We build field equipment for forest-fire watch and pipeline patrol and sell it through dealers, who also do the repairs.
They ask for an unmanned observation aeroplane with an engine, launched by catapult and recovered by parachute, for places without a runway.

1. We expect to sell 120 a year. The build cost, with bought equipment, should stay under €14,000.
2. Take-off mass is 30 kg, with fuel and payload. Besides its camera it must carry 3 kg of payload in the nose.
3. It must stay up for 4 hours with that payload.
4. A stabilised daylight camera must see all round, out to 40° from straight down. An ordinary landing on flat ground must not touch it.
5. It must fit our catapult. The carriage has four pegs of 10 mm, two a side, 185 mm apart fore and aft, the rear pair 4 mm lower. Its arms take a fuselage up to 190 mm wide at the pegs. It pushes at 8 g and lets go at 24 m/s.
6. The parachute opens at up to 8 g. The aeroplane then lands level on its belly at 5 m/s, on ground that gives 30 mm. The parachute must still open if the main battery fails.
7. It travels in an estate car: no packed piece longer than 1.7 m. Two people make it ready in 15 minutes without tools.
8. A dealer must be able to change a wing, the tail or the engine from stock, with hand tools and no fitting.
9. It flies in rain. Petrol spilt at filling must not soak into the structure or reach the electrics.
10. It carries a red lamp at the left wing tip and a green one at the right.

The designer's answer:

**What the catapult, the canopy and the ground do to it**

Positions are in millimetres: x aft from the nose, y from the centre plane, z up from the belly.

- Launch: 30 kg × 8 g = 2,350 N, or 600 N fore and aft on each peg. The centre of mass lies above the pegs, so a pitching couple comes on top, still to be worked out.
- Canopy: the same 8 g, taken as 2,400 N on one lug.
- Landing: 5² / (2 × 0.03) = 417 m/s², about 42 g. I design the belly for 11 kN, which covers 26.4 kg. That is an aeroplane with its fuel nearly spent.
- Flying speed: the catapult lets go at 24 m/s, so the stall should lie near 20 m/s.

**Where the propeller goes**

| Layout | Verdict |
|---|---|
| Engine in front | Exhaust and oil pass the camera, and the propeller leads into the ground |
| Pusher between two booms | Two more joints, and each wing must carry a boom |
| Pusher over one low boom | Chosen: clean nose, one tail joint |
| Electric pusher | About 1.2 kW for 4 h at 0.2 kWh/kg needs 24 kg of battery |

The thrust line lies at z 335. A 483 mm propeller clears the boom by 25 mm; a 508 mm one would leave 13 mm. The tailplane stands on a pylon, with a fin at each tip. The fins end 98 mm above the belly line.

**A wing for 24 m/s and an estate car**

A 3.2 m span with chords of 331 to 280 mm gives 0.98 m². With an assumed lift coefficient of 1.3, 30 kg stalls at 19.4 m/s. A one-piece wing breaks the 1.7 m limit, and three pieces add a joint. Two halves are 1,524 mm long each, with their pins.

Both halves slide on one tube of 34.9 × 2.5 mm, 800 mm long. Level flight bends it by 138 N × 0.75 m = 103 N·m, or 53 MPa. Landing decides: 2.9 kg of wing (an estimate) × 412 m/s² × 0.6 m = 717 N·m, or 370 MPa. That is beyond 6061, so the joiner is 7075, which in temper T6 yields near 500. Two pins set the incidence, and one captive thumb screw draws each wing home.

**A boom that plugs in**

The 44.45 × 1.5 mm tube enters its socket by 177 mm, four diameters, with 0.38 mm of play. A dowel clocks it and two draw latches hold it. Joiner and boom are hard anodised, because they slide at every outing.

**Hanging level, landing flat**

The lug has two eyes. The rear one stands at x 877, over the estimated centre of mass; the front one, at x 864, is for flights with payload. The narrowest section beside an eye, with the 4 mm left between the two, is about 56 mm², so 2,400 N gives 43 MPa; even tripled at the eye's edge, that is under half of 6061's 275. The lug's foot sits on the wing's carry-through tube and a second cross tube.

The belly carries a bonded wear strip. The nose floor is raised to z 45, so the camera's dome ends 20 mm above the belly line. On ground that gives 30 mm it sinks in by about 10 mm, so it is a wearing part on four screws. A hanging turret would see the horizon, but would be landed on.

**Getting the parachute out**

A servo arm holds down the tongue of the roof cover. When the arm swings aside, a spring plunger and the pilot chute's spring throw the cover through a guided swing and its hooks out of their slots. The arm carries about 52 N: the plunger's 20 N, and the 50 N spring at its shorter lever. The canopy leaves ahead of the propeller, so the autopilot must stop the engine first; this and the canopy's way past the blades are to be tested.

**Skins for the price**

There are 28 formed skins in each aeroplane, some 3,400 a year. Hand-laid laminate would be lighter and stiffer, but costs bench hours for each skin. The €14,000 aim decides for thermoformed PC-ABS, stiffened by ribs and stringers.

| Pieces | Material | Process and what it asks |
|---|---|---|
| Pod, nose, wing, boom and tail skins, hatches | PC-ABS, 1 to 2.4 mm | Thermoformed: split halves, draft |
| Dome, lamp covers | PETG | Thermoformed |
| Flat frames, wing ribs, shelves, stringers | Plywood | Laser-cut: flat, slotted together |
| Firewall | Plywood, 12 mm | Routed for its rounded edge |
| Longerons, edge strips | Spruce | Sawn |
| Hinges, fairings, tips, pylon, collars | PA12 | Sintered: free shapes without tools |
| Spars, boom, sockets | 6061 tube | Sawn; joiner and tail spar 7075 |
| Engine plates, lug | 6061 plate | Laser-cut, drilled or tapped |
| Posts, spacers, launch bushes | 6061 bar | Turned |
| Propeller hub | 7075 | Turned, taper bored, keyway broached |
| Trim plates | Steel | Laser-cut, zinc plated |
| Tank | PA6 | Rotationally moulded |

**What moves, and what moves it**

The air loads assume 35 m/s (750 Pa) and estimated hinge coefficients.

| Axis | Needs | Has |
|---|---|---|
| Aileron, ±20° | 750 × 0.051 × 0.086 × 0.25 = 0.8 N·m | 1 N·m rated, 3.1 peak |
| Elevator, ±15° | 750 × 0.032 × 0.046 × 0.2 = 0.2 N·m | the same servo |
| Throttle, ±37° | Carburettor spring, to be measured | the same servo |
| Release, 80° | 52 N × 0.2 × 0.03 m = 0.3 N·m | the same servo |
| Camera pan and tilt | Drag of bearings and leads, to be measured | 0.12 N·m peak |
| Propeller | About 1.2 kW in cruise, an estimate | 2.8 kW at 8,000 rpm, or 3.3 N·m |

The control surfaces turn on 4 mm stainless rods. Equal arms and horns keep the linkages at 1:1. The propeller hub sits on a 1:10 taper. With the nut at 27 N·m (about 13.5 kN) and friction of 0.15 it grips some 66 N·m, so the key only sets the angle.

**Bought equipment**

I buy the 57 cc four-stroke engine, generator, propeller, servos, gimbal motors, camera, autopilot, radio, batteries, parachute, latches, plugs and rubber mounts. Pairs of rubber mounts grip the engine's plate on four M6 studs. Thrust squeezes the rubber, and end washers keep the engine on if it tears.

**Leads, hoses and petrol**

A 7.4 V bus is fed by the generator and a 17 Ah battery. The release servo and the autopilot can also draw on a 0.85 Ah reserve pack through diodes. Wing leads run high along the pod. The boom and generator leads run low, under covers beside the tank. The wing and boom plugs mate as the joints close.

The tank holds about 7 L, or 5 kg. A cup round its neck drains spills overboard. Petrol cracks PC-ABS, so the pod is painted inside and out with petrol-proof polyurethane. Exposed wood is varnished or painted, and every bay of the pod has a drain. The stern has one on each side of its seam strip, so that no petrol stands near the ignition box.

**Building and mending it**

1. Fit frames, tank, parachute and boom socket in the right pod half, then close it with the left.
2. Bond the nose, slide in its equipment shelf from behind, and screw the nose to its ring.
3. Put the complete power unit on its four studs.
4. Build the tail round its servo, then the wings round their ribs.
5. Join everything, set the controls, weigh and balance.

The engine comes off by four nuts and four firewall plugs; the fuel hose and the spark plug's cap pull off at the engine. The ignition pickup's plug has four poles, so that it cannot go into the generator's socket, which has three. The tailplane is bonded shut round its servo, so a dealer changes it whole, by four screws and a plug.

**Check against the brief**

The model still lacks the payload's base, the belly pad, the second release servo, the trim plates' thumb screws and the seals of the parachute's cover and the fuel panel.

1. Cost: not costed; quotes and bench hours must be added up. Formed skins, laser-cut frames and bought units serve it.
2. Mass: 25 kg dry is an estimate, and with 5 kg of fuel it leaves no reserve. Payload: missed; it is allowed for in mass and balance only. The 3 kg replaces 1.7 kg of trim plates and 1.3 kg of fuel. At x 326 it moves the balance 12 mm forward. The autopilot fills that place on the 4 mm shelf, which a compact 3 kg block would break in a hard landing, so a base that bridges both rails is still to be designed.
3. Endurance: to be tested. The remaining 3.7 kg of fuel allows 0.92 kg/h, and less once the belly pad's mass comes off it; I expect about 0.7.
4. Camera: view met, 44° all round against 40°; it cannot see the horizon. Stabilising: to be tested; looking straight down, two axes cannot follow every sway, and a third may have to be added. Landing clear of it: missed on ground that gives 30 mm; on hard ground 20 mm are left if it lands level. The belly pad of point 6 is still 30 mm deep when crushed, which leaves 20 + 30 − 30 = 20 mm on soft ground too.
5. Catapult: pegs met, with 10.2 mm bores 185 mm apart and the rear pair 4 mm lower; width met with 170 mm at the pegs. The 8 g push: not shown; the bushes' bonds must be worked out with the pitching couple, then tested. Launch speed is 1.24 times the calculated stall, to be flown.
6. Canopy load: met at the lug; the bonds of its cross tubes are to be tested. Landing: missed by the belly with a full tank, which gives 12.5 kN against 11, and by the wing spars with any. With little fuel the boom tube sees about 250 MPa of its 275, too near on an estimated tail mass. The wing spars are weaker. Alone, the inner one would see about 2 kg × 412 m/s² × 0.5 m = 412 N·m, or 290 MPa, where the joiner ends. The outer one would see about 1.1 kg × 412 m/s² × 0.37 m = 168 N·m, or 425 MPa, at y 900. Both rely on help from skins and stringers. There is no air bag. Before release a pad of petrol-proof foam, 60 mm deep, must go under the belly and be drop-tested, with a full tank and with little fuel: if it crushes by 30 mm with a full tank, 5² / (2 × 0.06) = 208 m/s² gives 6.25 kN. With the tank empty the same force on 25 kg gives 250 m/s², about 150 MPa in the boom tube and about 258 MPa in the outer spar, so near its 275 that the drop test must also show the spar unbent; if it bends, it needs a wall thicker than 1.2 mm. Its mass comes off the fuel, and it must clear the drains, the tank's vent and the carriage, whose room under the belly the buyer has still to tell us. Sink rate: 5 m/s at 30 kg is to be shown with the bought canopy. Level: to be tested; with payload and an empty tank the balance lies some 13 mm ahead of the rear eye, from which the nose would hang a few degrees low. For such flights the riser goes to the front eye, at 877 − 13 = 864. Opening on the reserve pack: provided for, to be tested; everything hangs on one release servo. A second one must be able to free the cover if it sticks; how two arms can hold the tongue, and either let it go, is still to be worked out.
7. Packing: met, 1,524 mm at most. No tools: met for assembly, but missed when payload is fitted: the trim plates' two hex screws need a spanner and must become thumb screws. The engine needs a hand-held starter; we must ask the buyer if that counts as a tool. The 15 minutes are to be tested.
8. Dealer repair: met for wing, tail and engine.
9. Rain and petrol: to be tested. The seams of the parachute's cover and the fuel panel still need seals, and the switches and charge socket, which share the filler's bay, must be petrol-proof.
10. Lamps: met.

design.py (build123d, millimetres) builds the pieces and their assembly, and ends with product, the parts list, where each made piece names the folder of its shop programs. Part 1 of 6:

FILE: design.py
"""Catapult-launched observation aeroplane: pod and boom, pusher engine, twin fins, parachute recovery."""

import math
from functools import cache

from build123d import *

# X runs aft from the nose, Y to the right wing, Z up from the belly.
# The pod is painted inside and out with petrol-proof polyurethane, and wood that petrol or weather can reach is varnished.
# Bond lands are masked before coating, and are sealed by the petrol-proof epoxy that joins them.

LOW = (Align.CENTER, Align.CENTER, Align.MIN)
HIGH = (Align.CENTER, Align.CENTER, Align.MAX)
SIDES = (1, -1)  # right, left
GLUE = 0.15  # bond line
BUTT = 0.08  # each of two skins that are bonded edge to edge stops so far short of the joint
SEAM = 0.8  # gap round a hatch
LAND = 1  # a sintered blend ends in an edge so thick, which the bond's epoxy fairs in
PLY, THIN_PLY, THICK_PLY = 6, 4, 12
PLATE = 4.76  # 3/16 inch aluminium plate
SMALL_HOLE, SMALL_PILOT, SMALL_DEPTH = 2.4, 1.8, 11  # for tapping screws 2.2 x 9.5
TAPPING_HOLE, TAPPING_PILOT, TAPPING_DEPTH = 3.2, 2.3, 15  # for tapping screws 2.9 x 13
CLEAR = {3: 3.4, 4: 4.5, 5: 5.5, 6: 6.6}  # clearance holes of metric screws
LOOM_HOLE = 9

# Pod: rows of x, half width, keel, top, corner radius
HALF_WIDTH, KEEL, NOSE_FLOOR, CORNER = 85, 2, 45, 32
POD_WALL = 2.4
DRAFT, RIDGE = 1.5, 4  # top and keel fall away from the seam, so that each half leaves its mould
POD_ROWS = (
    (3, 23, 131, 155, 9), (5, 30, 121, 164, 13), (11, 39, 108, 173, 18), (21, 48, 95, 182, 22), (35, 56, 80, 191, 25),
    (55, 64, 65, 203, 27), (80, 70, 54, 217, 29), (120, 75, 47, 235, 31), (175, 79, NOSE_FLOOR, 254, CORNER),
    (240, 82, NOSE_FLOOR, 271, CORNER), (310, 84, NOSE_FLOOR, 284, CORNER), (380, HALF_WIDTH, 44, 293, CORNER),
    (420, HALF_WIDTH, 41, 297, CORNER), (445, HALF_WIDTH, 30, 299, CORNER), (470, HALF_WIDTH, 14, 301, CORNER),
    (495, HALF_WIDTH, 4, 303, CORNER), (525, HALF_WIDTH, KEEL, 305, CORNER), (565, HALF_WIDTH, KEEL, 310, CORNER),
    (607, HALF_WIDTH, KEEL, 320, CORNER), (655, HALF_WIDTH, KEEL, 336, CORNER), (705, HALF_WIDTH, KEEL, 353, CORNER),
    (760, HALF_WIDTH, KEEL, 369, CORNER), (820, HALF_WIDTH, KEEL, 380, CORNER), (880, HALF_WIDTH, KEEL, 385, CORNER),
    (950, HALF_WIDTH, KEEL, 389, CORNER), (1000, HALF_WIDTH, KEEL, 392, CORNER), (1045, HALF_WIDTH, KEEL, 393, CORNER),
    (1100, 83, KEEL, 393, CORNER), (1150, 75, KEEL, 393, CORNER), (1195, 58, 3, 393, 30), (1225, 41, 8, 393, 26),
    (1245, 26, 15, 393, 19), (1257, 15, 21, 393, 12), (1263, 9, 25, 393, 7), (1265, 6, 27, 393, 4))
NOSE_SEAM, POD_END, STEP_Z = 508, 1023, 172
OVERRUN = 20  # a mould runs on past an open end
DECK_TOP, DECK_EDGE = 188, 12
STEP_BLEND, STEP_BLEND_EDGE, STUB_BLEND = 25, 14, 16  # from the firewall into the deck, and from the stern into the boom's stub
DECK_OPENING = ((1080, -48), (1222, -16), (1222, 16), (1080, 48))
DECK_OPENING_R = 10
# Hatches, seen from the side: x, z and the radius of that corner
NOSE_HATCH = ((78, 237, 0), (112, 200, 16), (453, 271, 22), (453, 330, 0))
COVER = ((556, 324, 0), (591, 291, 16), (829, 353, 20), (829, 410, 0))
COVER_PLAY = 0.7  # further gap at the cover's rear edge, through which the riser passes
COVER_LID = (*COVER[:2], *((x - COVER_PLAY, z, radius) for x, z, radius in COVER[2:]))
PANEL = ((878, 397, 0), (898, 372, 12), (1060, 372, 0), (1060, 420, 0))
SIDE_FLAT = HALF_WIDTH - POD_WALL - 0.1  # what is bonded to the flat of a side

# Frames and shelves
RING_X, RING_END, RING_RIM = 493, 520, 11
NOSE_COLLAR_T, NOSE_PLAY, NOSE_LEAD = 3, 0.4, 2  # the nose's collar slides over the ring's spigot
BAY_FRAME_X, WING_FRAME_X, FIRE_FRAME_X = 598, 770, POD_END - PLY
REAR_FRAME_X, REAR_FRAME_T, REAR_FRAME_TOP = 1128, 14, 166
REAR_SCREW_X = REAR_FRAME_X + REAR_FRAME_T / 2
CAP_END, CAP_EDGE = POD_END + THICK_PLY, 8
LONGERON, LONGERON_Z = 10, (40, 260)
SHOULDER_Z = LONGERON_Z[1] + LONGERON
SIDE_PLATE_TOP = 332
CORNER_CLEAT, CORNER_CLEAT_L = 12, 52  # between each side plate and the fire frame
SEAM_STRIP_W, SEAM_STRIP_T, CHIN_TOP, STERN_X, STERN_FOOT, STERN_STRIP_TOP = 26, 1.5, 176, 1248, 70, 10.5  # lap the halves' seam inside
KEEL_CREASE = (1181, 1190, 6.5)  # from, to, top
DOUBLER_END, DOUBLER_Z = 690, 166
SHELF_X, SHELF_END, SHELF_Z = 126, 486, 176
SHELF_TOP = SHELF_Z + THIN_PLY
SHELF_INSET, SHELF_LIFT, RAIL_X, RAIL_END, RAIL_W, RAIL_SCREW_X, RAIL_SCREW_INSET = 6.5, 20, 135, 470, 15, (150, 275, 410), 12
TRIM_DECK_X, TRIM_DECK_END, TRIM_DECK_Z = 64, 160, 92
TRIM_X, TRIM_L, TRIM_W, TRIM_T, TRIM_PLATES, TRIM_PITCH = 104, 64, 90, 6.35, 6, 60  # steel, taken out one by one for further payload
STRIP_X, STRIP_END, STRIP_W = 540, 1140, 90
LOOM_Y, LOOM_Z, TOP_LOOM_Y, TOP_LOOM_Z = 77, 120, 71, 283
LOOM_COVER_WALL, LOOM_COVER_FOOT = 1.5, 6
DUCT_Y, DUCT_Z = -66, 150  # for the vent hose, from the tank's bay to the room under the deck
NOSE_DRAINS, POD_DRAINS, DRAIN_D = (172, 292, 484), (532, 760, 1008, 1120), 5  # in the keel of each bay
STERN_DRAIN = (1150, 17)  # x and y; one on each side of the stern's strip
AIR_INLET_X, AIR_OUTLET_X, AIR_Y, AIR_D = 455, 330, 30, 16  # ram air enters at the belly's step, under the radio, and leaves by the nose's floor

# Launch: the pegs of the catapult's carriage, 10 across, stand in two bushes on each side; x and z
LAUNCH_POINTS = ((720, 70), (905, 66))
LAUNCH_BORE, LAUNCH_D, LAUNCH_FLANGE_D, LAUNCH_FLANGE_T, LAUNCH_MOUTH = 10.2, 14, 20, 2, 0.8
LAUNCH_L, LAUNCH_PAD_L, LAUNCH_PAD_H, LAUNCH_PAD_FOOT = HALF_WIDTH - SIDE_FLAT + PLY, 98, 50, 15.9

# Screw heads on the skin: x, y on the top, or x, z on each side
BRACKET_SCREWS = [(x, s * 31) for s in SIDES for x in (47, 52, 57, 62)]
PITOT_SCREWS = [(x, s * 14) for s in SIDES for x in (28, 57)]
HATCH_SCREWS = [(x, s * 31) for s in SIDES for x in (103, 109, 115, 121)]
AERIAL_X, AERIAL_PITCH = 178, 64
COVER_SCREWS = [(607, 0), (700, 0), (818, -43), (818, 0), (818, 43)]
BRIDGE_SCREWS = [(x, s * 52) for s in SIDES for x in (866, 878)] + [(858, s * 9) for s in SIDES]
PANEL_SCREWS = [(x, s * 52) for s in SIDES for x in (897, 909)]
SILL_SCREWS = [(906, 363), (930, 363), (987, 344)]
NOSE_SCREW_X, NOSE_SCREW_Y, NOSE_SCREW_Z = 501, 44, (94, 234)
ANCHOR_X, ANCHOR_Z, ANCHOR_T = 631, (188, 251), 9.53
REAR_SCREW_Z = (56, 123)
SWITCH_X, SWITCH_Z, SWITCH_L, SWITCH_H = 988, 356, 15, 7
SOCKET_SCREWS = [(SWITCH_X + s * 20, SWITCH_Z) for s in SIDES]  # beside the charge socket, on the right
MASTER_X, MASTER_D = 956, 8  # master switch, on the left
SMA_X, SMA_Y, SMA_D = 528, -48, 6.5
EYE_X, EYE_Z, EYE_R, EYE_D, EYE_SINK, EYE_T, EYE_FRONT = 877, 404, 10, 9, 11.5, 6.35, 842  # of the parachute's lug, over the centre of gravity
EYES = (EYE_X, EYE_X - 13)  # the front one is for flights with payload
TIE_X, TIE_Z, TIE_D, TIE_WALL, EYE_FOOT = 800, 303, 22.225, 2, 270.5  # the lug's front tube and its underside
PULL_X, PULL_D, PULL_L, PULL_SPIGOT = 1012, 5, 18, 4  # pin on the fuel panel
VENT_X, SPILL_X, VENT_Y, VENT_D, VENT_L = 1080, 1010, -50, 6, 14  # outlets of the tank's vent and of its scupper, in the belly
PITOT_TIP, PITOT_ROOT, PITOT_Z, PITOT_D, PITOT_PEG_X, PITOT_PEG_D = -98, 29, 195, 11, 43, 8
PITOT_BASE_L, PITOT_BASE_W, PITOT_BASE_T = 42, 36, 0.8
PITOT_PEG_L, BARB_SHANK, BARB_L = 12, 4.5, 9

# Hinges, seals and latches
NOSE_HINGE = Location((72, 0, 198), (0, -27, 0))
NECK_R, NECK_T, NECK_W, NECK_Y = 36, 10, 16, 20
HINGE_PIN_D, HINGE_PIN_L, HATCH_SWING = 3, 104, 90
SILL_X, SILL_END, SILL_LAP, SILL_T, KEEPER_T, SEAL_T, SEAL_SQUEEZE = 150, 400, 7, 3.2, 2.5, 2, 0.5
BRIDGE_X, BRIDGE_END, BRIDGE_W, BRIDGE_Z = 830, 886, 116, 357
COVER_HINGE = Location((COVER[2][0], 0, 381))  # in the cover's rear seam
HOOK_R, HOOK_T, HOOK_W, HOOK_Y, HOOK_REACH, HOOK_PLAY, COVER_SWING = 14, 4, 16, 38, 70, 0.3, 40
GUIDE_X, GUIDE_Y, GUIDE_D, GUIDE_PLAY, GUIDE_FLOAT, GUIDE_SEAT, PANEL_LIFT = 897, 40, 6, 0.3, 1.5, 374, 27
NOSE_LATCH_X, PANEL_LATCH_X, LATCH_L, LATCH_W, LATCH_THROW, KEEPER_Z = 420, 954, 38, 14, 6, -7
LATCH_SCREWS = [(PANEL_LATCH_X + x, y) for x in (-12, 12) for y in (-11, 11)]
RELEASE_X, RELEASE_SWING, TONGUE_X = 560, 80, 586
EJECTOR_X, EJECTOR_D, EJECTOR_L, EJECTOR_STROKE = 591, 10, 40, 20  # lifts the freed cover's lip
SPINE_DEPTH, PILOT_X, PILOT_D = 12, 675, 100  # the pilot chute's spring is held down by the cover's spine

# Wing, in a frame on the spar and the chord plane: y, leading edge, chord, height above and below the chord
SPAN = 3200
WING = Location((900, 0, 286), (0, 1.3, 0))
WING_ROOT, WING_TIP = (100, -100, 331, 47, 17), (1562, -85, 280, 24, 11)
WING_WALL, UNDER_BLUNT = 1.5, 0.75
WING_LINING = WING_WALL + GLUE
SPAR_Z = 11
SOCKET_D, SOCKET_WALL, JOINER_D, JOINER_WALL, JOINER_L, JOINER_NOSE = 38.1, 1.4, 34.925, 2.5, 800, 6
OUTER_SPAR_D, OUTER_SPAR_WALL, OUTER_SPAR_Y = 22.225, 1.2, 720
REDUCER_L, REDUCER_WALL, REDUCER_BORE = 25, 6.35, 22.5
AILERON_Y, AILERON_END, AILERON_X, AILERON_Z, AILERON_R, AILERON_SWING = 900, 1490, 118, 6, (13.5, 10), 20
COVE_X, REAR_SPAR_X = 110, 97
RIB_Y = (360, 620, 1200)
STRINGERS, STRINGER_H = ((-26, AILERON_END + PLY), (34, AILERON_END + PLY), (99, AILERON_Y)), 14  # x and outer end
LOWER_STRINGERS, LOWER_STRINGER_H, TRAILING_WEB_X = (STRINGERS[0], (21, AILERON_END + PLY), STRINGERS[2]), 10, 156
EDGE_STRIP_W, EDGE_STRIP_H, EDGE_STRIP_SET = 10, 5, (1.7, 2.05)  # behind the leading edge's seam
INCIDENCE_PINS, PIN_D, PIN_L, PIN_FLOAT = ((-65, 10), (100, 8)), 8, 36, 1.5
WING_BOLT, WING_PLUG, PLUG_D, WING_LOOM = (42, 14), (72, 12), 12, (87, 6)
FAIRING = ((HALF_WIDTH + GLUE, 9), (HALF_WIDTH + GLUE + LAND, 9), (87.5, 5), (91, 1.6), (99.5, 0))  # y, flare
FAIRING_END = 126
TIP_FLANGE, TIP_SPIGOT, LENS_END, LENS_WALL, LAMP_AT = 2, 14, -14, 1.5, (-33, 5)
TIP_PLAY, TIP_SCREW_X = 0.3, (-50, 125)  # the tip is screwed on from below
FUNNEL_D, FUNNEL_L, ROD_POINT, ROD_GRIP, ROD_STOP_D = 18, 10, 1, 8, 14  # for threading, drawing and keeping the aileron's rod
FLAP_WALL, FLAP_FLANGE, FLAP_PLUG, FLAP_FLOAT, FLAP_WEB_X, ROD_D = 1, 4.5, 12, 1, 4, 4
LID_X, LID_Y, LID_L, LID_W, LID_PITCH, CLEAT_W = 58, 885, 68, 110, (52, 101), 24  # under each aileron servo
BUSH_D, BUSH_SEAT, BUSH_L, BUSH_FLANGE_D, BUSH_FLANGE_T = 5.5, 5.4, 6, 9.5, 0.75

# Slim servo 15 x 34 x 36.5 and its linkage
SERVO_L, SERVO_W, SERVO_DOWN, SERVO_UP, SERVO_AXIS, SERVO_EAR_T, SERVO_PITCH = 34, 15, 24, 9, 8, 2.5, 44
SERVO_MID = SERVO_AXIS - SERVO_L / 2
SERVO_HOLES = (SERVO_MID - SERVO_PITCH / 2, SERVO_MID + SERVO_PITCH / 2)
ARM_Z, ARM_T, ARM_BOSS, ARM_LONG, ARM_SHORT = 11.5, 3, 1, 30, 21
BALL_W, ROD_END_L, SHORT_LINK, LONG_LINK = 6, 21, 56, 86
LINK_Z = ARM_Z + ARM_T + ARM_BOSS + BALL_W / 2
ARM_SLOT_L, ARM_SLOT_W, HORN_BOSS, HORN_T = 32, 9, 1.7, 3.5

# Boom: x, height of the centre and radius of the fairing at its ends
BOOM_ROOT, BOOM_TAIL, BOOM_WALL, BOOM_CAP = (1312, 36, 32), (2176, 43, 27), 1.4, 29
STUB_X, COLLAR_L, ROOT_RING_L = 1185, 40, 78
BOOM_Z, BOOM_D, BOOM_TUBE_WALL, BOOM_X, BOOM_SOCKET_D, BOOM_SOCKET_WALL = 41, 44.45, 1.5, 1135, 47.625, 1.4
BOOM_DOWEL_Z, BOOM_LOOM_X, BOOM_NOSE = 12, 1075, 8
TOGGLE_X, TOGGLE_HOLES, CATCH_HOLES, TOGGLE_BASE = 1324, (-45, -57), (31, 41), 1.5
PYLON_ROWS = ((52, 1908, 268, 23), (68, 1918, 255, 18), (78, 1923, 249, 15), (192, 1957, 213, 14))  # z, leading edge, chord, half thickness
PYLON_END, PYLON_STEP_X, PYLON_STEP_Z, PYLON_WALL = 2162, 2078, 150, 2
PYLON_FOOT = ((1915, 69), (1955, 65), (1990, 63), (2045, 65.5), (2140, 69))  # x, z: the flanks end here in a land
PYLON_PEGS, PEG_D, PEG_HOLE, PEG_BORE, PEG_RELIEF = (1985, 2070), 14.2, 14.5, 9, 0.6
TAIL_PLUG_X, TAIL_PLUG_Z = 2094, 143  # in the pylon

# Tailplane, in a frame on its spar; fins with their span along y: y, leading edge, chord, half thickness
TAIL = Location((2038, 0, 192))
TAIL_ROOT, TAIL_TIP, TAIL_WALL = (0, -107, 215, 12), (345, -42, 150, 8.5), 1
TAIL_SPAR_D, TAIL_SPAR_WALL, TAIL_PLUG, TAIL_WEB_X, TAIL_COVE_X = 11.112, 1.5, 16, 49, 58
TAIL_BOLTS, TAIL_LOOM = (-70, -46), (33, -6)
SADDLE_X, SADDLE_L, SADDLE_Y, SADDLE_W, SADDLE_Z = 17, 20, 34, 82, -16  # the pylon's arms, for two screws behind the spar
TAIL_FRAME_Y, TAIL_RIBS, TAIL_RIB_T, FIN_RIBS, FIN_RIB_T, NOSE_STRIP = (23, 322), (120, 225), 4, (-60, 0, 60, 120, 175), 2.5, 8
ELEVATOR_X, ELEVATOR_R, ELEVATOR_Y, ELEVATOR_SWING = 62, 5.2, 9, 15
LUG_Y, LUG_W, LUG_R, LUG_FLOAT = 3.75, 5, 4.2, 0.75  # the elevator's middle bearing
FIN_Y, FIN_FOOT, FIN_HEAD, FIN_WALL, FIN_SCREWS = 360, (-94, -62, 182, 9), (201, -14, 128, 6.5), 1, (-20, 19)

# Engine installation, in a frame on the crankshaft axis
THRUST_Z = 335
ISOLATORS = [(y, z) for y in (-43, 43) for z in (-27, 27)]
SPACER_L, POST_L, SEAT_L, POST_D = 33.5, 33, 7, 9
SPACER_FOOT_D, SPACER_FOOT_T, SPACER_SPIGOT_D, SPACER_SPIGOT_L, BACKING_T = 26, 3, 12, CAP_END - FIRE_FRAME_X, 3.04
BUFFER_D, BUFFER_L, BUFFER_SPIGOT, STUD_L, STUD_SET = 22, 8.5, 13, 45, 13  # a pair of isolators grips the mount plate on each stud
MOUNT_X = CAP_END + SPACER_L + BUFFER_L
ENGINE_PLATE_X = MOUNT_X + PLATE + POST_L + SEAT_L
ENGINE_X = ENGINE_PLATE_X + PLATE
ENGINE_LUGS = [(y, z) for y in (-24, 24) for z in (-30, 30)]
STAYS = [(-52, 0), (52, 0)]
CYLINDER_X, CRANK_D, CRANK_NOSE_D = 32, 10, 36
JOURNAL_D, TAPER_D, TAPER, TAPER_DRAW = 16, 14, 1 / 10, 0.8  # the hub is drawn onto the crankshaft's taper, short of the pulley
GENERATOR_Y, GENERATOR_D, GENERATOR_L, GENERATOR_PITCH, CRADLE_L, CRADLE_D = 90, 46, 72, 56, 111, 7.938
BELT_SLACK, BELT_TAKE_UP = 6, 1.5  # how far the generator slides toward the crankshaft, and away from it
COVER_LUGS = [(y, z) for y in (-17, 17) for z in (-17, 17)]  # round the crankcase's nose
CRADLE = [(GENERATOR_Y + y, z) for y in (-22, 22) for z in (-22, 22)]
PULLEY_X, PULLEY_L, BELT_Z, PULLEY_TEETH, BELT_PITCH = 124, 20.2, 13.85, 40, 3
HUB_X, HUB_L, HUB_D, KEY_W, KEY_L = PULLEY_X + PULLEY_L + TAPER_DRAW, 18, 48, 3, 14
PROP_D, PROP_T, PROP_BORE, PROP_PCD = 483, 18, 16, 29  # 19 inch, so that the tips clear the boom by 25
PROP_ANGLE = 3
CUP_D, CUP_L, CUP_FLOOR, CUP_BORE, CUP_MOUTH, CUP_FLARE, PROP_NUT_T = 42, 20, 4, 37, 39.5, 7, 10
HUB_SLEEVE_D, HUB_SLEEVE_L = PROP_BORE - 0.1, PROP_T + CUP_FLOOR + 0.3
PROP_X = HUB_X + HUB_L
BLADE_ROWS = ((10, 20, 60, 6.5), (35, 28, 44, 5), (70, 44, 33, 3.6), (110, 51, 25, 2.8), (150, 48, 20, 2.2),
              (190, 38, 16, 1.6), (222, 26, 14, 1.1), (PROP_D / 2, 12, 13, 0.6))  # radius, chord, pitch angle, half thickness
THROTTLE_Y, THROTTLE_Z, THROTTLE_SWING = -34, -67, 37
FIREWALL_PLUGS, FUEL_HOLE, GENERATOR_PLUG = {"sensor": (-62, 352), "throttle": (22, 286)}, (-22, 286), (68, 325)  # y and z
PICKUP_PLUG = (-8, 250)  # of the ignition's pickup

# Tank, parachute, camera and electrics
TANK_X, TANK_L, TANK_W, TANK_Z, TANK_H, TANK_R, TANK_WALL = 896.5, 232, 144, 24, 241.5, 25, 3
NECK_X, NECK_D, NECK_H, BUNG_D, BUNG_SQUEEZE, NIPPLE_R, NIPPLE_H = 70, 38, 22, 25, 1.1, 6.5, 14
SCUPPER_D, SCUPPER_H, SCUPPER_FLOOR, SPOUT_L, SPOUT_ANGLE = 62, 18, 3, 10, -60
PAD_L, PAD_W, PAD_T = 110, 60, 6
CUSHION_L, CUSHION_W, CUSHION_T = 190, 94, 20
PACK_X, PACK_END, PACK_W, PACK_TOP, RISER_Y = 607, 767, 132, (290, 340), 16
GIMBAL_X, TILT_Z, TILT_VIEW, TILT_SWING, DOME_R, DOME_WALL, WINDOW_D = 232, 70, 44, 100, 49.5, 1.5, 90
DOME_L, DOME_W, DOME_SEAT_Z, DOME_BOSS_D, DOME_SCREWS = 114, 102, NOSE_FLOOR - 2.4, 6.5, [(x, y) for x in (-46, 46) for y in (-40, 40)]
DAMPERS, DAMPER_L, DAMPER_THREAD, DAMPER_PLATE_T = [(x, y) for x in (-36, 36) for y in (-52, 52)], 15, 4.5, 3.04
MOTOR_D, MOTOR_L, MOTOR_BORE, MOTOR_PCD = 36, 20, 7, 20
YOKE_T, BALL_R, HOUSING_W, CAMERA_W, CAMERA_L = 5, 45, 50, 40, 66
AXLE_D, AXLE_BORE, BEARING_D, BEARING_SEAT, BEARING_W = 10, 6, 19, 19.05, 5
BATTERY_X, BATTERY_L, BATTERY_W, BATTERY_H, STRAP_X, STRAP_W = 208, 148, 76, 39, (160, 232), 16
AUTOPILOT_X, DRIVER_Y, SHELF_LOOM = 326, 38, (300, 54)
RADIO_X, RADIO_L, RADIO_W, RADIO_H, VIDEO_SOCKET = 468, 28, 52, 14, (-12, 8)
SINK_X, SINK_L, SINK_W, SINK_H, SINK_BASE, SINK_SCREWS = 456, 60, 80, 30, 5, [(x, y) for x in (-22, 22) for y in (-35, 35)]
BACKUP_X, BACKUP_Y, BACKUP_L, BACKUP_W, BACKUP_H = 338, -55, 56, 30, 14
BOARD_X, BOARD_L, BOARD_W, BOARD_T, STANDOFF_L = 410, 80, 120, 1.6, 10
BOARD_HOLES, MAIN_FUSE, VH_PITCH = [(x, y) for x in (-35, 35) for y in (-55, 55)], (-18, 18.6), 3.96
BOARD_PLUGS = {"generator": (-35, 38), "battery": (-34, 15), "charge": (-34, -2), "backup": (-34, -18), "gimbal": (-24, 54), "elevator": (4, 54),
               "throttle": (19, 54), "right wing": (34, 39), "radio": (34, 20), "left wing": (34, 1), "release": (34, -20), "autopilot": (-14, -54),
               "switch": (12, -54), "ignition": (26, -54)}
BOX_Y, BOX_Z, BOX_L, BOX_W, BOX_H, BOX_PITCH = 18, 77, 50, 30, 22, 62  # ignition box and regulator, under the deck's opening


# ---------------------------------------------------------------- Shapes that the pieces are cut from


def at(point, z_dir, x_dir=None):
    return Plane(origin=point, x_dir=x_dir, z_dir=z_dir).location


def spot(place, x=0, y=0, z=0):
    return (place * Pos(x, y, z)).position


def way(place, x=0, y=0, z=1):
    return spot(place, x, y, z) - place.position


def block(x0, x1, y0, y1, z0, z1):
    return Solid.make_box(x1 - x0, abs(y1 - y0), z1 - z0, Plane((x0, min(y0, y1), z0)))


def station(y):
    """The plane across the span at y; it is extruded toward -y."""
    return Plane.XZ.offset(-y)


def between(a, b, value):
    """The row on the straight line through two rows whose first entry is value."""
    return [p + (q - p) * (value - a[0]) / (b[0] - a[0]) for p, q in zip(a, b)]


def mirrored(shape, plane=Plane.XZ):
    with BuildPart() as part:
        add(shape)
        mirror(about=plane, mode=Mode.REPLACE)
    return part.part


def faired(column, x):
    """A column of POD_ROWS at x, on a curve that never overshoots its rows."""
    xs, vs = [r[0] for r in POD_ROWS], [r[column] for r in POD_ROWS]
    x = min(max(x, xs[0]), xs[-1])
    k = min(sum(v <= x for v in xs), len(xs) - 1) - 1
    rate = lambda i: (vs[i + 1] - vs[i]) / (xs[i + 1] - xs[i])
    blend = lambda p, q: 2 * p * q / (p + q) if p * q > 0 else 0
    p, q = blend(rate(max(k - 1, 0)), rate(k)), blend(rate(k), rate(min(k + 1, len(xs) - 2)))
    h = xs[k + 1] - xs[k]
    t = (x - xs[k]) / h
    return (1 + 2 * t) * (1 - t) ** 2 * vs[k] + t * (1 - t) ** 2 * h * p + t * t * (3 - 2 * t) * vs[k + 1] + t * t * (t - 1) * h * q


def pod_profile(x, inset=0):
    """Half width, keel, top and corner radius at x, inset under the skin."""
    ring = [(x + inset * math.cos(math.radians(a)), inset * math.sin(math.radians(a))) for a in range(0, 181, 10)]
    return (min(faired(1, u) - d for u, d in ring), max(faired(2, u) + d for u, d in ring),
            min(faired(3, u) - d for u, d in ring), faired(4, x) - inset)


def fall(column, x):
    """How steeply the keel or the top falls away from the seam at x."""
    slope = (faired(column, x + 2) - faired(column, x - 2)) / 4
    return math.tan(math.radians(DRAFT)) * min(math.hypot(1, slope), 4)


def pod_outline(x, half, keel, top, radius, flare=0):
    """The pod's section, drawn flat. With flare its sides widen downward, as they do in a hatch's mould."""
    under, over = fall(2, x), fall(3, x)
    radius = min(radius, half - 1, (top - keel - half * (under + over)) / 2 - 0.5)
    side = [(half + flare * (top - radius - z), z) for z in (keel + half * under, top - half * over)]
    with BuildSketch() as outline:
        Polygon((0, keel), *side, (0, top), *[(-y, z) for y, z in side[::-1]], align=None)
        fillet([v for v in outline.vertices() if abs(v.X) > 0.1], radius)
        for z, slope in ((keel, under), (top, over)):
            fillet(outline.vertices().sort_by_distance((0, z, 0))[0], min(RIDGE, (half - radius) / 3) / slope)
    return outline.sketch


def pod_section(x, *profile):
    return Plane.YZ.offset(x) * pod_outline(x, *profile)


def pod_stations(start, end, inset):
    """The rows' stations and those halfway between them; a closed end moves in by inset."""
    rows = [r[0] for r in POD_ROWS]
    xs = sorted({*rows, *((a + b) / 2 for a, b in zip(rows, rows[1:]) if b - a > 10)})
    xs = [start, *(x for x in xs if start + (5 if start > rows[0] else 0) < x < end - (5 if end < rows[-1] else 0)), end]
    return [x + inset * (max(0, 1 - (x - rows[0]) / 30) - max(0, 1 - (rows[-1] - x) / 30)) for x in xs]


@cache
def nose_body(inset=0):
    with BuildPart() as body:
        loft([pod_section(x, *pod_profile(x, inset)) for x in pod_stations(POD_ROWS[0][0], NOSE_SEAM + OVERRUN, inset)])
    return body.part


@cache
def pod_body(inset=0):
    with BuildPart() as body:
        loft([pod_section(x, *pod_profile(x, inset)) for x in pod_stations(NOSE_SEAM - OVERRUN, POD_ROWS[-1][0], inset)])
    return body.part


@cache
def deck_body(inset=0):
    foot, lean = STEP_Z - 2, math.tan(math.radians(2 * DRAFT))
    with BuildPart() as body:
        for x in pod_stations(CAP_END - OVERRUN, POD_ROWS[-1][0], inset):
            half = pod_profile(x, inset)[0]
            with BuildSketch(Plane.YZ.offset(x)) as section:
                side = [(half + (STEP_Z - z) * lean, z) for z in (foot, DECK_TOP - inset)]
                Polygon(*side, *[(-y, z) for y, z in side[::-1]], align=None)
                fillet(section.vertices().group_by(Axis.Y)[-1], min(min(DECK_EDGE, faired(4, x)) - inset, half - 1.5))
        loft()
        split(bisect_by=Plane((POD_ROWS[-1][0] - inset - 0.1, 0, STEP_Z), z_dir=(-1, 0, -lean)))
    return body.part


def boom_body(start, end, inset=0):
    """The boom's tapered fairing, which runs on forward as the pod's stub."""
    with BuildPart() as body:
        for x in (start, end):
            _, z, radius = between(BOOM_ROOT, BOOM_TAIL, x)
            with BuildSketch(Plane.YZ.offset(x)):
                with Locations(Location((0, z), 37)):
                    Circle(radius - inset)
        loft()
    return body.part


@cache
def stubbed_pod(inset=0):
    with BuildPart() as body:
        add(pod_body(inset))
        add(boom_body(STUB_X, BOOM_ROOT[0] + OVERRUN + inset, inset))
        fillet([e for e in body.edges(Select.NEW) if e.center().Z > BOOM_ROOT[1]], STUB_BLEND + inset)
    return body.part


LINING = POD_WALL + GLUE


def on_skin(start, toward):
    """Where a line meets the pod's skin; z points out of it and x aft."""
    body = nose_body() if start[0] < NOSE_SEAM else pod_body()
    point, normal = min(body.find_intersection_points(Axis(start, toward)), key=lambda hit: (hit[0] - Vector(start)).length)
    return at(point, normal, Vector(1, 0, 0) - normal * normal.X)


@cache
def on_top(x, y):
    return on_skin((x, y, 500), (0, 0, -1))


@cache
def on_side(x, z, side):
    return on_skin((x, side * 200, z), (0, -side, 0))


def tops(points):
    return [on_top(*p) for p in points]


def flanks(points, sides=SIDES):
    return [on_side(x, z, s) for s in sides for x, z in points]


def bores(places, d, depth, above=1):
    """Holes down from the faces at those places."""
    return [place * Solid.make_cylinder(d / 2, depth + above, Plane.XY.offset(-depth)) for place in places]


def hatch_outline(corners, gap=0):
    with BuildSketch() as outline:
        Polygon(*[c[:2] for c in corners], align=None)
        for x, z, radius in corners:
            if radius:
                fillet(outline.vertices().sort_by_distance((x, z, 0))[0], radius)
        if gap:
            offset(amount=-gap, kind=Kind.INTERSECTION)
    return outline.sketch


FOIL_STEPS = 18
NACA = ((1, 2.969), (2, -1.26), (4, -3.516), (6, 2.843), (8, -1.036))  # power of the root of the chord, and its factor


def foil(lead, chord, height, inset=0, blunt=1, to=None):
    """One side of a four-digit NACA section from the leading edge to x = to, inset under the skin; blunt moves its crest forward."""
    power, to = 2 / blunt, lead + chord if to is None else to

    def point(t):
        z, rise = (height * sum(c * t**n for n, c in NACA), height * sum(n * c * t ** (n - 1) for n, c in NACA))
        slope = math.atan2(rise, chord * power * t ** (power - 1))
        return lead + chord * t**power + inset * math.sin(slope), z - inset * math.cos(slope)

    last = ((to - lead) / chord) ** (1 / power)
    for _ in range(4):
        last = (last**power + (to - point(last)[0]) / chord) ** (1 / power)
    return [point(last * k / FOIL_STEPS) for k in range(FOIL_STEPS + 1)]


def curve(points):
    return Edge.make_spline([Vector(p) for p in points], parameters=list(range(len(points))))


SKIRT = 8  # the room inside a skin reaches this far below the chord


def half_section(plane, points, skirt=False):
    """One side of a section, closed along the chord, or below it."""
    with BuildSketch(plane) as section:
        with BuildLine():
            add(curve(points))
            Polyline(points[-1], *([(points[-1][0], -SKIRT), (points[0][0], -SKIRT)] if skirt else []), points[0])
        make_face()
    return section.sketch


def full_section(plane, upper, lower):
    lower = [(x, -z) for x, z in lower]
    with BuildSketch(plane) as section:
        with BuildLine():
            add(curve(upper))
            add(curve(lower))
            Line(upper[-1], lower[-1])
        make_face()
    return section.sketch


def half_wing(rows, inset=0, blunt=1):
    """Half of a wing or the tailplane above its chord plane; with inset, the room inside its skin."""
    with BuildPart() as body:
        loft([half_section(station(y), foil(lead, chord, height, inset, blunt, lead + chord + 2 * inset), inset > 0)
              for y, lead, chord, height in rows], ruled=True)
    return body.part


def wing_half(under, inset=0, overrun=0):
    ends = [between(WING_ROOT, WING_TIP, y) for y in (WING_ROOT[0] - overrun, WING_TIP[0] + overrun)]
    return half_wing([(*r[:3], r[4] if under else r[3]) for r in ends], inset, UNDER_BLUNT if under else 1)


def wing_sides(y, inset, to=None):
    _, lead, chord, above, below = between(WING_ROOT, WING_TIP, y)
    to = lead + 0.87 * chord if to is None else to
    return foil(lead, chord, above, inset, 1, to), foil(lead, chord, below, inset, UNDER_BLUNT, to)


def under_wing(x, y):
    """A place on the wing's lower skin, in the wing's frame; z points out of it."""
    (x0, z0), (x1, z1) = (wing_sides(y, 0, x + dx)[1][-1] for dx in (-1, 1))
    return at((x, y, -(z0 + z1) / 2), (z0 - z1, 0, x0 - x1), (x1 - x0, 0, z0 - z1))


def even_section(plane, row, inset, to):
    side = foil(*row[1:], inset, 1, to)
    return full_section(plane, side, side)


def tail_row(y):
    return (y, *between(TAIL_ROOT, TAIL_TIP, abs(y))[1:])


def tail_half(inset=0, overrun=0):
    return half_wing([tail_row(s * (TAIL_TIP[0] + overrun)) for s in (-1, 0, 1)], inset)


def tail_body(ys, inset, to):
    with BuildPart() as body:
        loft([even_section(station(y), tail_row(y), inset, to) for y in ys], ruled=True)
    return body.part


def fin_half(inset=0):
    ends = ((0, 0.45, 4), (2.5, 0.8, 1.2), (7, 1, 0))  # from the end: distance, share of the thickness, set-back of the edges
    sections = []
    for y0, inward, steps in ((FIN_FOOT[0], 1, ends), (FIN_HEAD[0], -1, ends[::-1])):
        for distance, share, back in steps:
            y, lead, chord, height = between(FIN_FOOT, FIN_HEAD, y0 + inward * (distance + 0.7 * inset * (1 - distance / 7)))
            nose, tail, height = lead + back + inset, lead + chord - back, height * share
            run = tail - nose - inset * chord / (2.42 * height)
            side = foil(lead, chord, height, inset, to=tail + 2 * inset) if share == 1 else foil(nose, run, height - inset, to=tail + 2 * inset)
            sections.append(half_section(station(y), side, inset > 0))
    with BuildPart() as body:
        loft(sections, ruled=True)
    return body.part


def fin_body(y0, y1, inset, to):
    with BuildPart() as body:
        loft([even_section(station(y), between(FIN_FOOT, FIN_HEAD, y), inset, to) for y in (y0, y1)], ruled=True)
    return body.part


@cache
def tip_body(inset=0):
    """The rounded wing tip, outboard of its flange."""
    y0, lead, chord, above, below = between(WING_ROOT, WING_TIP, WING_TIP[0] + TIP_FLANGE)
    sections = []
    for angle in (0, 14, 28, 42, 56, 68, 80):
        shrink = math.cos(math.radians(angle))
        y = y0 + (SPAN / 2 - inset - y0) * math.sin(math.radians(angle)) / math.sin(math.radians(80))
        nose, tail = lead + inset + 42 * (1 - shrink), lead + chord - 16 * (1 - shrink) - 8 * inset
        upper, lower = (foil(nose, tail - nose, (h - inset) * shrink, 0, b, tail - 4 / shrink**0.8) for h, b in ((above, 1), (below, UNDER_BLUNT)))
        sections.append(full_section(station(y).shift_origin((0, y, -2 * (1 - shrink))), upper, lower))
    with BuildPart() as body:
        loft(sections)
    return body.part


def flap_section(y, radius, chord, inset, whole):
    """Aileron or elevator: a round nose about the hinge and flat faces. Whole, or the half above its middle."""
    wedge, r = math.asin(radius / chord), radius - inset
    end = (r - 0.6) / math.sin(wedge) if whole else chord + 2 * inset
    nose, tail = (r * math.sin(wedge), r * math.cos(wedge)), (end, (r - end * math.sin(wedge)) / math.cos(wedge))
    with BuildSketch(station(y)) as section:
        with BuildLine():
            if whole:
                ThreePointArc((nose[0], -nose[1]), (-r, 0), nose)
                Polyline(nose, tail, (tail[0], -tail[1]), (nose[0], -nose[1]))
            else:
                RadiusArc((-r, 0), nose, r)
                Polyline(nose, tail, *([(end, -SKIRT), (-r, -SKIRT)] if inset else []), (-r, 0))
        make_face()
    return section.sketch


def flap_body(rows, y0, y1, inset=0, whole=False):
    with BuildPart() as body:
        loft([flap_section(*between(*rows, y), inset, whole) for y in (y0, y1)], ruled=True)
    return body.part


AILERON_ROWS = tuple((y, r, sum(between(WING_ROOT, WING_TIP, y)[1:3]) - AILERON_X) for y, r in zip((AILERON_Y, AILERON_END), AILERON_R))
AILERON_DROOP = math.degrees(math.atan2(AILERON_Z, (AILERON_ROWS[0][2] + AILERON_ROWS[1][2]) / 2))
AILERON_SKIN = (AILERON_Y + FLAP_FLOAT + FLAP_FLANGE, AILERON_END - FLAP_FLOAT - FLAP_FLANGE)
ELEVATOR_ROWS = tuple((y, ELEVATOR_R, TAIL_ROOT[1] + TAIL_ROOT[2] - ELEVATOR_X) for y in (0, TAIL_TIP[0]))
ELEVATOR_SKIN = (ELEVATOR_Y, TAIL_TIP[0] - FLAP_FLOAT - FLAP_FLANGE)


def wing_point(x, z):
    """A point of the wing's section, in the pod's x and z."""
    point = spot(WING, x, 0, z)
    return point.X, point.Z


# What passes through each side of the pod and its fairing: x, z in the wing's frame, and the hole's diameter. Only the spar's is a fit.
WING_HOLES = [(0, SPAR_Z, SOCKET_D + 0.2), *[(*p, PIN_D + PIN_FLOAT) for p in INCIDENCE_PINS], (*WING_BOLT, CLEAR[5] + 1), (*WING_PLUG, PLUG_D + 1)]


# ---------------------------------------------------------------- Pod: skins


def boom_side(x, side):
    """A place on the side of the boom or its stub; z points out and x forward."""
    _, z, radius = between(BOOM_ROOT, BOOM_TAIL, x)
    taper = (BOOM_ROOT[2] - BOOM_TAIL[2]) / (BOOM_TAIL[0] - BOOM_ROOT[0])
    return at((x, side * radius, z), (taper, side, 0), (-1, side * taper, 0))


def toggle_places(holes, side):
    return [boom_side(TOGGLE_X, side) * Pos(x, 0, 0) for x in holes]


def in_belly(x, y=0):
    return on_skin((x, y, -100), (0, 0, 1))


def air_vents(sides=SIDES):
    return [in_belly(x, s * AIR_Y) for s in sides for x in (AIR_INLET_X, AIR_OUTLET_X)]


def dome_screws(sides=SIDES):
    """On the dome's seat; z points down."""
    return [Location((GIMBAL_X + x, y, DOME_SEAT_Z), (180, 0, 0)) for s in sides for x, y in DOME_SCREWS if y * s > 0]


def nose_holes(side):
    """What is drilled through a half of the nose: places and diameter."""
    bosses = [place * Pos(0, 0, DOME_SEAT_Z - NOSE_FLOOR - 0.8) for place in dome_screws([side])]
    return [(tops(p for p in BRACKET_SCREWS + PITOT_SCREWS if p[1] * side > 0), SMALL_HOLE), (tops([(NOSE_SCREW_X, side * NOSE_SCREW_Y)]), CLEAR[3]),
            (flanks([(NOSE_SCREW_X, z) for z in NOSE_SCREW_Z], [side]), CLEAR[4]), (tops([(PITOT_PEG_X, 0)]), PITOT_PEG_D + 0.3),
            ([in_belly(x) for x in NOSE_DRAINS], DRAIN_D), (air_vents([side]), AIR_D), (bosses, DOME_BOSS_D + 0.5)]


def outlets():
    return [in_belly(x, VENT_Y) for x in (VENT_X, SPILL_X)]


def left_holes():
    """For the aerial socket, the two outlets and the master switch."""
    return [(tops([(SMA_X, SMA_Y)]), SMA_D), (outlets(), VENT_D), ([on_side(MASTER_X, SWITCH_Z, -1)], MASTER_D + 0.2)]


def right_holes():
    return [(flanks(SOCKET_SCREWS, [1]), SMALL_HOLE)]


def pod_holes(side):
    return [(tops(p for p in BRIDGE_SCREWS if p[1] * side > 0) + flanks(SILL_SCREWS, [side]) + toggle_places(CATCH_HOLES, side), SMALL_HOLE),
            (flanks([(ANCHOR_X, z) for z in ANCHOR_Z], [side]), CLEAR[4]),
            (flanks([(REAR_SCREW_X, z) for z in REAR_SCREW_Z], [side]), TAPPING_HOLE), ([in_belly(x) for x in POD_DRAINS], DRAIN_D),
            ([in_belly(STERN_DRAIN[0], side * STERN_DRAIN[1])], DRAIN_D)]


def drilled(holes):
    return [bore for places, d in holes for bore in bores(places, d, POD_WALL + 1.5, 2)]


@cache
def shell(body):
    with BuildPart() as part:
        add(body())
        add(body(POD_WALL).solids(), mode=Mode.SUBTRACT)
    return part.part


@cache
def make_nose_right():
    with BuildPart() as half:
        add(shell(nose_body))
        add(block(0, NOSE_SEAM - SEAM / 2, BUTT, 100, 0, 400), mode=Mode.INTERSECT)
        extrude(station(100) * hatch_outline(NOSE_HATCH), amount=110, mode=Mode.SUBTRACT)
        with Locations((GIMBAL_X, 0, NOSE_FLOOR)):
            Cylinder(WINDOW_D / 2, 20, mode=Mode.SUBTRACT)  # camera window
        add(drilled(nose_holes(1)), mode=Mode.SUBTRACT)
    return half.part


def make_nose_left():
    return mirrored(make_nose_right())

def pod_cutouts():
    """What the router cuts through a side of the pod."""
    with BuildSketch() as cutouts:
        for x, z, d in WING_HOLES:
            with Locations(wing_point(x, z)):
                Circle(d / 2)
        with Locations((SWITCH_X, SWITCH_Z)):
            RectangleRounded(SWITCH_L + 0.4, SWITCH_H + 0.4, 1.7)
        with Locations(*LAUNCH_POINTS):
            Circle(LAUNCH_D / 2 + 0.1)
    return cutouts.sketch


EYE_NOTCH = EYE_T / 2 + 0.2


def eye_notch():
    """In the roof's edge, from the lug's front into the panel's opening; seen from the side."""
    x, length = EYE_FRONT - 0.4, 60
    rise = math.degrees(math.atan2(faired(3, x + length) - faired(3, x), length))
    with BuildSketch() as notch:
        with Locations(Location((x, faired(3, x) - POD_WALL / 2), rise)):
            RectangleRounded(length, 12, 3.2, align=(Align.MIN, Align.CENTER))
    return notch.sketch


STEP = ((POD_END, 430, 0), (POD_END, STEP_Z, 0), (1300, STEP_Z, 0), (1300, 430, 0))


@cache
def pod_half():
    with BuildPart() as half:
        add(shell(stubbed_pod))
        add(block(NOSE_SEAM, BOOM_ROOT[0] - BUTT, BUTT, 100, -10, 400), mode=Mode.INTERSECT)
        with BuildSketch(station(100)):
            add([hatch_outline(COVER), hatch_outline(PANEL), hatch_outline(STEP), pod_cutouts()])
        extrude(amount=110, mode=Mode.SUBTRACT)
        extrude(station(EYE_NOTCH) * eye_notch(), amount=EYE_T, mode=Mode.SUBTRACT)
        add(drilled(pod_holes(1)), mode=Mode.SUBTRACT)
    return half.part


def make_pod_right():
    with BuildPart() as half:
        add(pod_half())
        add(drilled(right_holes()), mode=Mode.SUBTRACT)
    return half.part


def make_pod_left():
    with BuildPart() as half:
        add(mirrored(pod_half()))
        add(drilled(left_holes()), mode=Mode.SUBTRACT)
    return half.part


AERIAL_SCREWS = [(AERIAL_X, s * AERIAL_PITCH / 2) for s in SIDES]


def hatch_slope(corners):
    """The angle at which a hatch's long edges rise."""
    (x0, z0, _), (x1, z1, _) = corners[1:3]
    return math.degrees(math.atan2(z1 - z0, x1 - x0))


def latch_slot(corners, x):
    with BuildSketch(Plane(Location(on_top(x, 0).position, (0, -hatch_slope(corners), 0)))) as slot:
        RectangleRounded(LATCH_L + 1, LATCH_W + 0.6, 2)
    return slot.sketch


def hatch_body(corners, inset=0):
    """The pod's shape along a hatch, with draft on its sides"""
    stations = pod_stations(corners[0][0] - 2 * OVERRUN, min(corners[-1][0], POD_END) + OVERRUN, 0)
    with BuildPart() as body:
        loft([pod_section(x, *pod_profile(x, inset), math.tan(math.radians(DRAFT))) for x in stations])
    return body.part


def hatch(corners, holes, latch_x=None):
    with BuildPart() as part:
        add(hatch_body(corners))
        add(hatch_body(corners, POD_WALL), mode=Mode.SUBTRACT)
        with BuildSketch(station(100)):
            add(hatch_outline(corners, SEAM))
            Rectangle(2 * (POD_END - SEAM), 1000, mode=Mode.INTERSECT)
        extrude(amount=200, mode=Mode.INTERSECT)
        add(drilled(holes), mode=Mode.SUBTRACT)
        if latch_x:
            extrude(latch_slot(corners, latch_x), amount=8, both=True, mode=Mode.SUBTRACT)
    return part.part


def nose_hatch_holes():
    return [(tops(HATCH_SCREWS + AERIAL_SCREWS), SMALL_HOLE)]


def cover_holes():
    return [(tops(COVER_SCREWS), SMALL_HOLE)]


def panel_holes():
    return [(tops(PANEL_SCREWS + LATCH_SCREWS), SMALL_HOLE), (tops([(PULL_X, 0)]), PULL_SPIGOT + 0.2)]


def make_nose_hatch():
    return hatch(NOSE_HATCH, nose_hatch_holes(), NOSE_LATCH_X)


def make_parachute_cover():
    return hatch(COVER_LID, cover_holes())


def make_fuel_panel():
    return hatch(PANEL, panel_holes(), PANEL_LATCH_X)


def make_panel_pull():
    with BuildPart() as pull:
        Cylinder(PULL_D / 2, PULL_L, align=LOW)
        fillet(pull.edges().sort_by(Axis.Z)[-1], 1.5)
        Cylinder(PULL_D, 1.5, align=LOW)
        Cylinder(PULL_SPIGOT / 2, POD_WALL - 0.2, align=HIGH)
    return pull.part


def deck_opening():
    with BuildSketch(Plane.XY.offset(DECK_TOP)) as opening:
        Polygon(*DECK_OPENING, align=None)
        fillet(opening.vertices(), DECK_OPENING_R)
    return opening.sketch


def make_step_deck():
    with BuildPart() as deck:
        add(shell(deck_body))
        add(block(CAP_END + GLUE, 1300, -100, 100, STEP_Z + GLUE, 400), mode=Mode.INTERSECT)
        extrude(deck_opening(), amount=6, both=True, mode=Mode.SUBTRACT)
    return deck.part


def firewall_holes():
    return [*[(y, THRUST_Z + z, SPACER_SPIGOT_D + 0.2) for y, z in ISOLATORS], *[(*p, PLUG_D + 0.2) for p in FIREWALL_PLUGS.values()],
            (*FUEL_HOLE, LOOM_HOLE)]


@cache
def make_firewall():
    half, _, top, radius = pod_profile(POD_END)
    with BuildPart() as cap:
        extrude(pod_section(POD_END + GLUE, half, 0, top, radius), amount=THICK_PLY - GLUE)
        fillet(cap.faces().sort_by(Axis.X)[-1].edges(), CAP_EDGE)
        add(block(0, 1300, -100, 100, STEP_Z + SEAM, 400), mode=Mode.INTERSECT)
        with BuildSketch(Plane.YZ.offset(POD_END)):
            for y, z, d in firewall_holes():
                with Locations((y, z)):
                    Circle(d / 2)
        extrude(amount=THICK_PLY, mode=Mode.SUBTRACT)
    return cap.part


def make_step_blend():
    """A cove in the corner of firewall and deck; its edges stand a little proud of both."""
    x, z, radius = CAP_END + STEP_BLEND, DECK_TOP + STEP_BLEND, STEP_BLEND - GLUE - LAND
    with BuildPart() as blend:
        with BuildSketch(Plane.XY.offset(z)):
            with Locations((x - radius, 0)):
                RectangleRounded(2 * STEP_BLEND_EDGE + 2, 2 * (HALF_WIDTH - 1), STEP_BLEND_EDGE, align=(Align.MAX, Align.CENTER))
        revolve(axis=Axis((x, 0, z), (0, -1, 0)), revolution_arc=90)
        with BuildSketch(Plane((CAP_END, 0, STEP_Z))):  # cuts the feather edges back
            RectangleRounded(2 * STEP_BLEND, 2 * (HALF_WIDTH - 3), STEP_BLEND - 5)
        extrude(amount=z - STEP_Z, mode=Mode.INTERSECT)
        with BuildSketch(Plane.YZ.offset(CAP_END)):  # and the corners, where the cove runs out on firewall and deck
            side = [(HALF_WIDTH, DECK_TOP - 3 * LAND), (HALF_WIDTH, DECK_TOP), (HALF_WIDTH - STEP_BLEND_EDGE - 2 * LAND, z + LAND)]
            Polygon(*side, *[(-u, v) for u, v in side[::-1]], align=None)
        extrude(amount=STEP_BLEND + LAND, mode=Mode.INTERSECT)
        split(bisect_by=Plane.YZ.offset(CAP_END + GLUE))
        add(Pos(0, 0, GLUE) * deck_body(), mode=Mode.SUBTRACT)
    return blend.part


def make_wear_strip():
    with BuildPart() as strip:
        with BuildSketch():
            with Locations(((STRIP_X + STRIP_END) / 2, 0)):
                RectangleRounded(STRIP_END - STRIP_X, STRIP_W, 40)
            with Locations(*[(x, 0) for x in POD_DRAINS if x > STRIP_X]):
                Circle(DRAIN_D / 2 + 1, mode=Mode.SUBTRACT)
        extrude(amount=KEEL)
    return strip.part


def dome_body(inset=0):
    with BuildPart() as dome:
        Sphere(DOME_R - inset)
        add(block(-60, 60, -60, 60, -60, DOME_SEAT_Z - TILT_Z + inset), mode=Mode.INTERSECT)
    return dome.part


def dome_flange():
    with BuildSketch() as outline:
        RectangleRounded(DOME_L, DOME_W, 12)
    return outline.sketch


def dome_holes():
    return [Location((*p, DOME_SEAT_Z - TILT_Z - DOME_WALL), (180, 0, 0)) for p in DOME_SCREWS]


def make_camera_dome():
    """A wearing part, which is changed from outside by four screws."""
    with BuildPart() as dome:
        add(dome_body())
        extrude(Plane.XY.offset(DOME_SEAT_Z - TILT_Z) * dome_flange(), amount=-DOME_WALL)
        add(dome_body(DOME_WALL), mode=Mode.SUBTRACT)
        add(bores(dome_holes(), SMALL_HOLE, DOME_WALL + 1), mode=Mode.SUBTRACT)
    return dome.part


def make_dome_seat():
    """Bonded under both halves of the nose, round the window; its bosses stand up through the floor."""
    with BuildPart() as seat:
        with BuildSketch(Plane((GIMBAL_X, 0, DOME_SEAT_Z))):
            add(dome_flange())
            Circle(WINDOW_D / 2, mode=Mode.SUBTRACT)
        extrude(amount=PLY)
        add(Pos(0, 0, -GLUE) * nose_body(), mode=Mode.SUBTRACT)
        add(bores(dome_screws(), DOME_BOSS_D, SMALL_DEPTH + 1.5, 0))
        add(pilots(dome_screws()), mode=Mode.SUBTRACT)
    return seat.part


def make_pitot_socket():
    foot = on_top(PITOT_PEG_X, 0)
    with BuildPart() as socket:
        with BuildSketch(Plane(foot)):
            RectangleRounded(PITOT_BASE_L, PITOT_BASE_W, 3)
        extrude(amount=5, both=True)
        add(Pos(way(foot) * (GLUE + PITOT_BASE_T)) * nose_body(), mode=Mode.INTERSECT)
        with BuildSketch(Plane.XY.offset(PITOT_Z)):
            Polygon((PITOT_ROOT - 12, 0), (60, 0), (60, 6.5), (PITOT_ROOT, 7.8), (PITOT_ROOT - 12, 7), align=None)
        revolve(axis=Axis((0, 0, PITOT_Z), (1, 0, 0)))
        add(Pos(way(foot) * GLUE) * nose_body(), mode=Mode.SUBTRACT)
        add(bores([foot], PITOT_PEG_D, PITOT_PEG_L, 2))
        add(bores([at((PITOT_ROOT, 0, PITOT_Z), (-1, 0, 0))], PITOT_D + 0.2, 0, 15), mode=Mode.SUBTRACT)
        add(bores([at((PITOT_ROOT, 0, PITOT_Z + 1), (-1, 0, 0))], 4, PITOT_PEG_X - PITOT_ROOT + 1), mode=Mode.SUBTRACT)
        add(bores([foot], BARB_SHANK + 0.1, PITOT_PEG_L + 1, 0.7) + bores(tops(PITOT_SCREWS), SMALL_HOLE, 1, 2), mode=Mode.SUBTRACT)
    return socket.part


@cache
def make_fairing_right():
    with BuildPart() as fairing:
        loft([full_section(station(y), *wing_sides(WING_ROOT[0], -flare, FAIRING_END)) for y, flare in FAIRING], ruled=True)
        for x, z, d in WING_HOLES:
            add(bores([at((x, WING_ROOT[0], z), (0, 1, 0))], d, 20), mode=Mode.SUBTRACT)
        add(bores([at((WING_BOLT[0], WING_ROOT[0], WING_BOLT[1]), (0, 1, 0))], 12, 12), mode=Mode.SUBTRACT)  # for the screw's retainer
        with BuildSketch(station(WING_ROOT[0] - 3)):  # lightening pocket
            with Locations((-40, 14)):
                RectangleRounded(30, 36, 8)
        extrude(amount=20, mode=Mode.SUBTRACT)
    return fairing.part


def make_fairing_left():
    return mirrored(make_fairing_right())
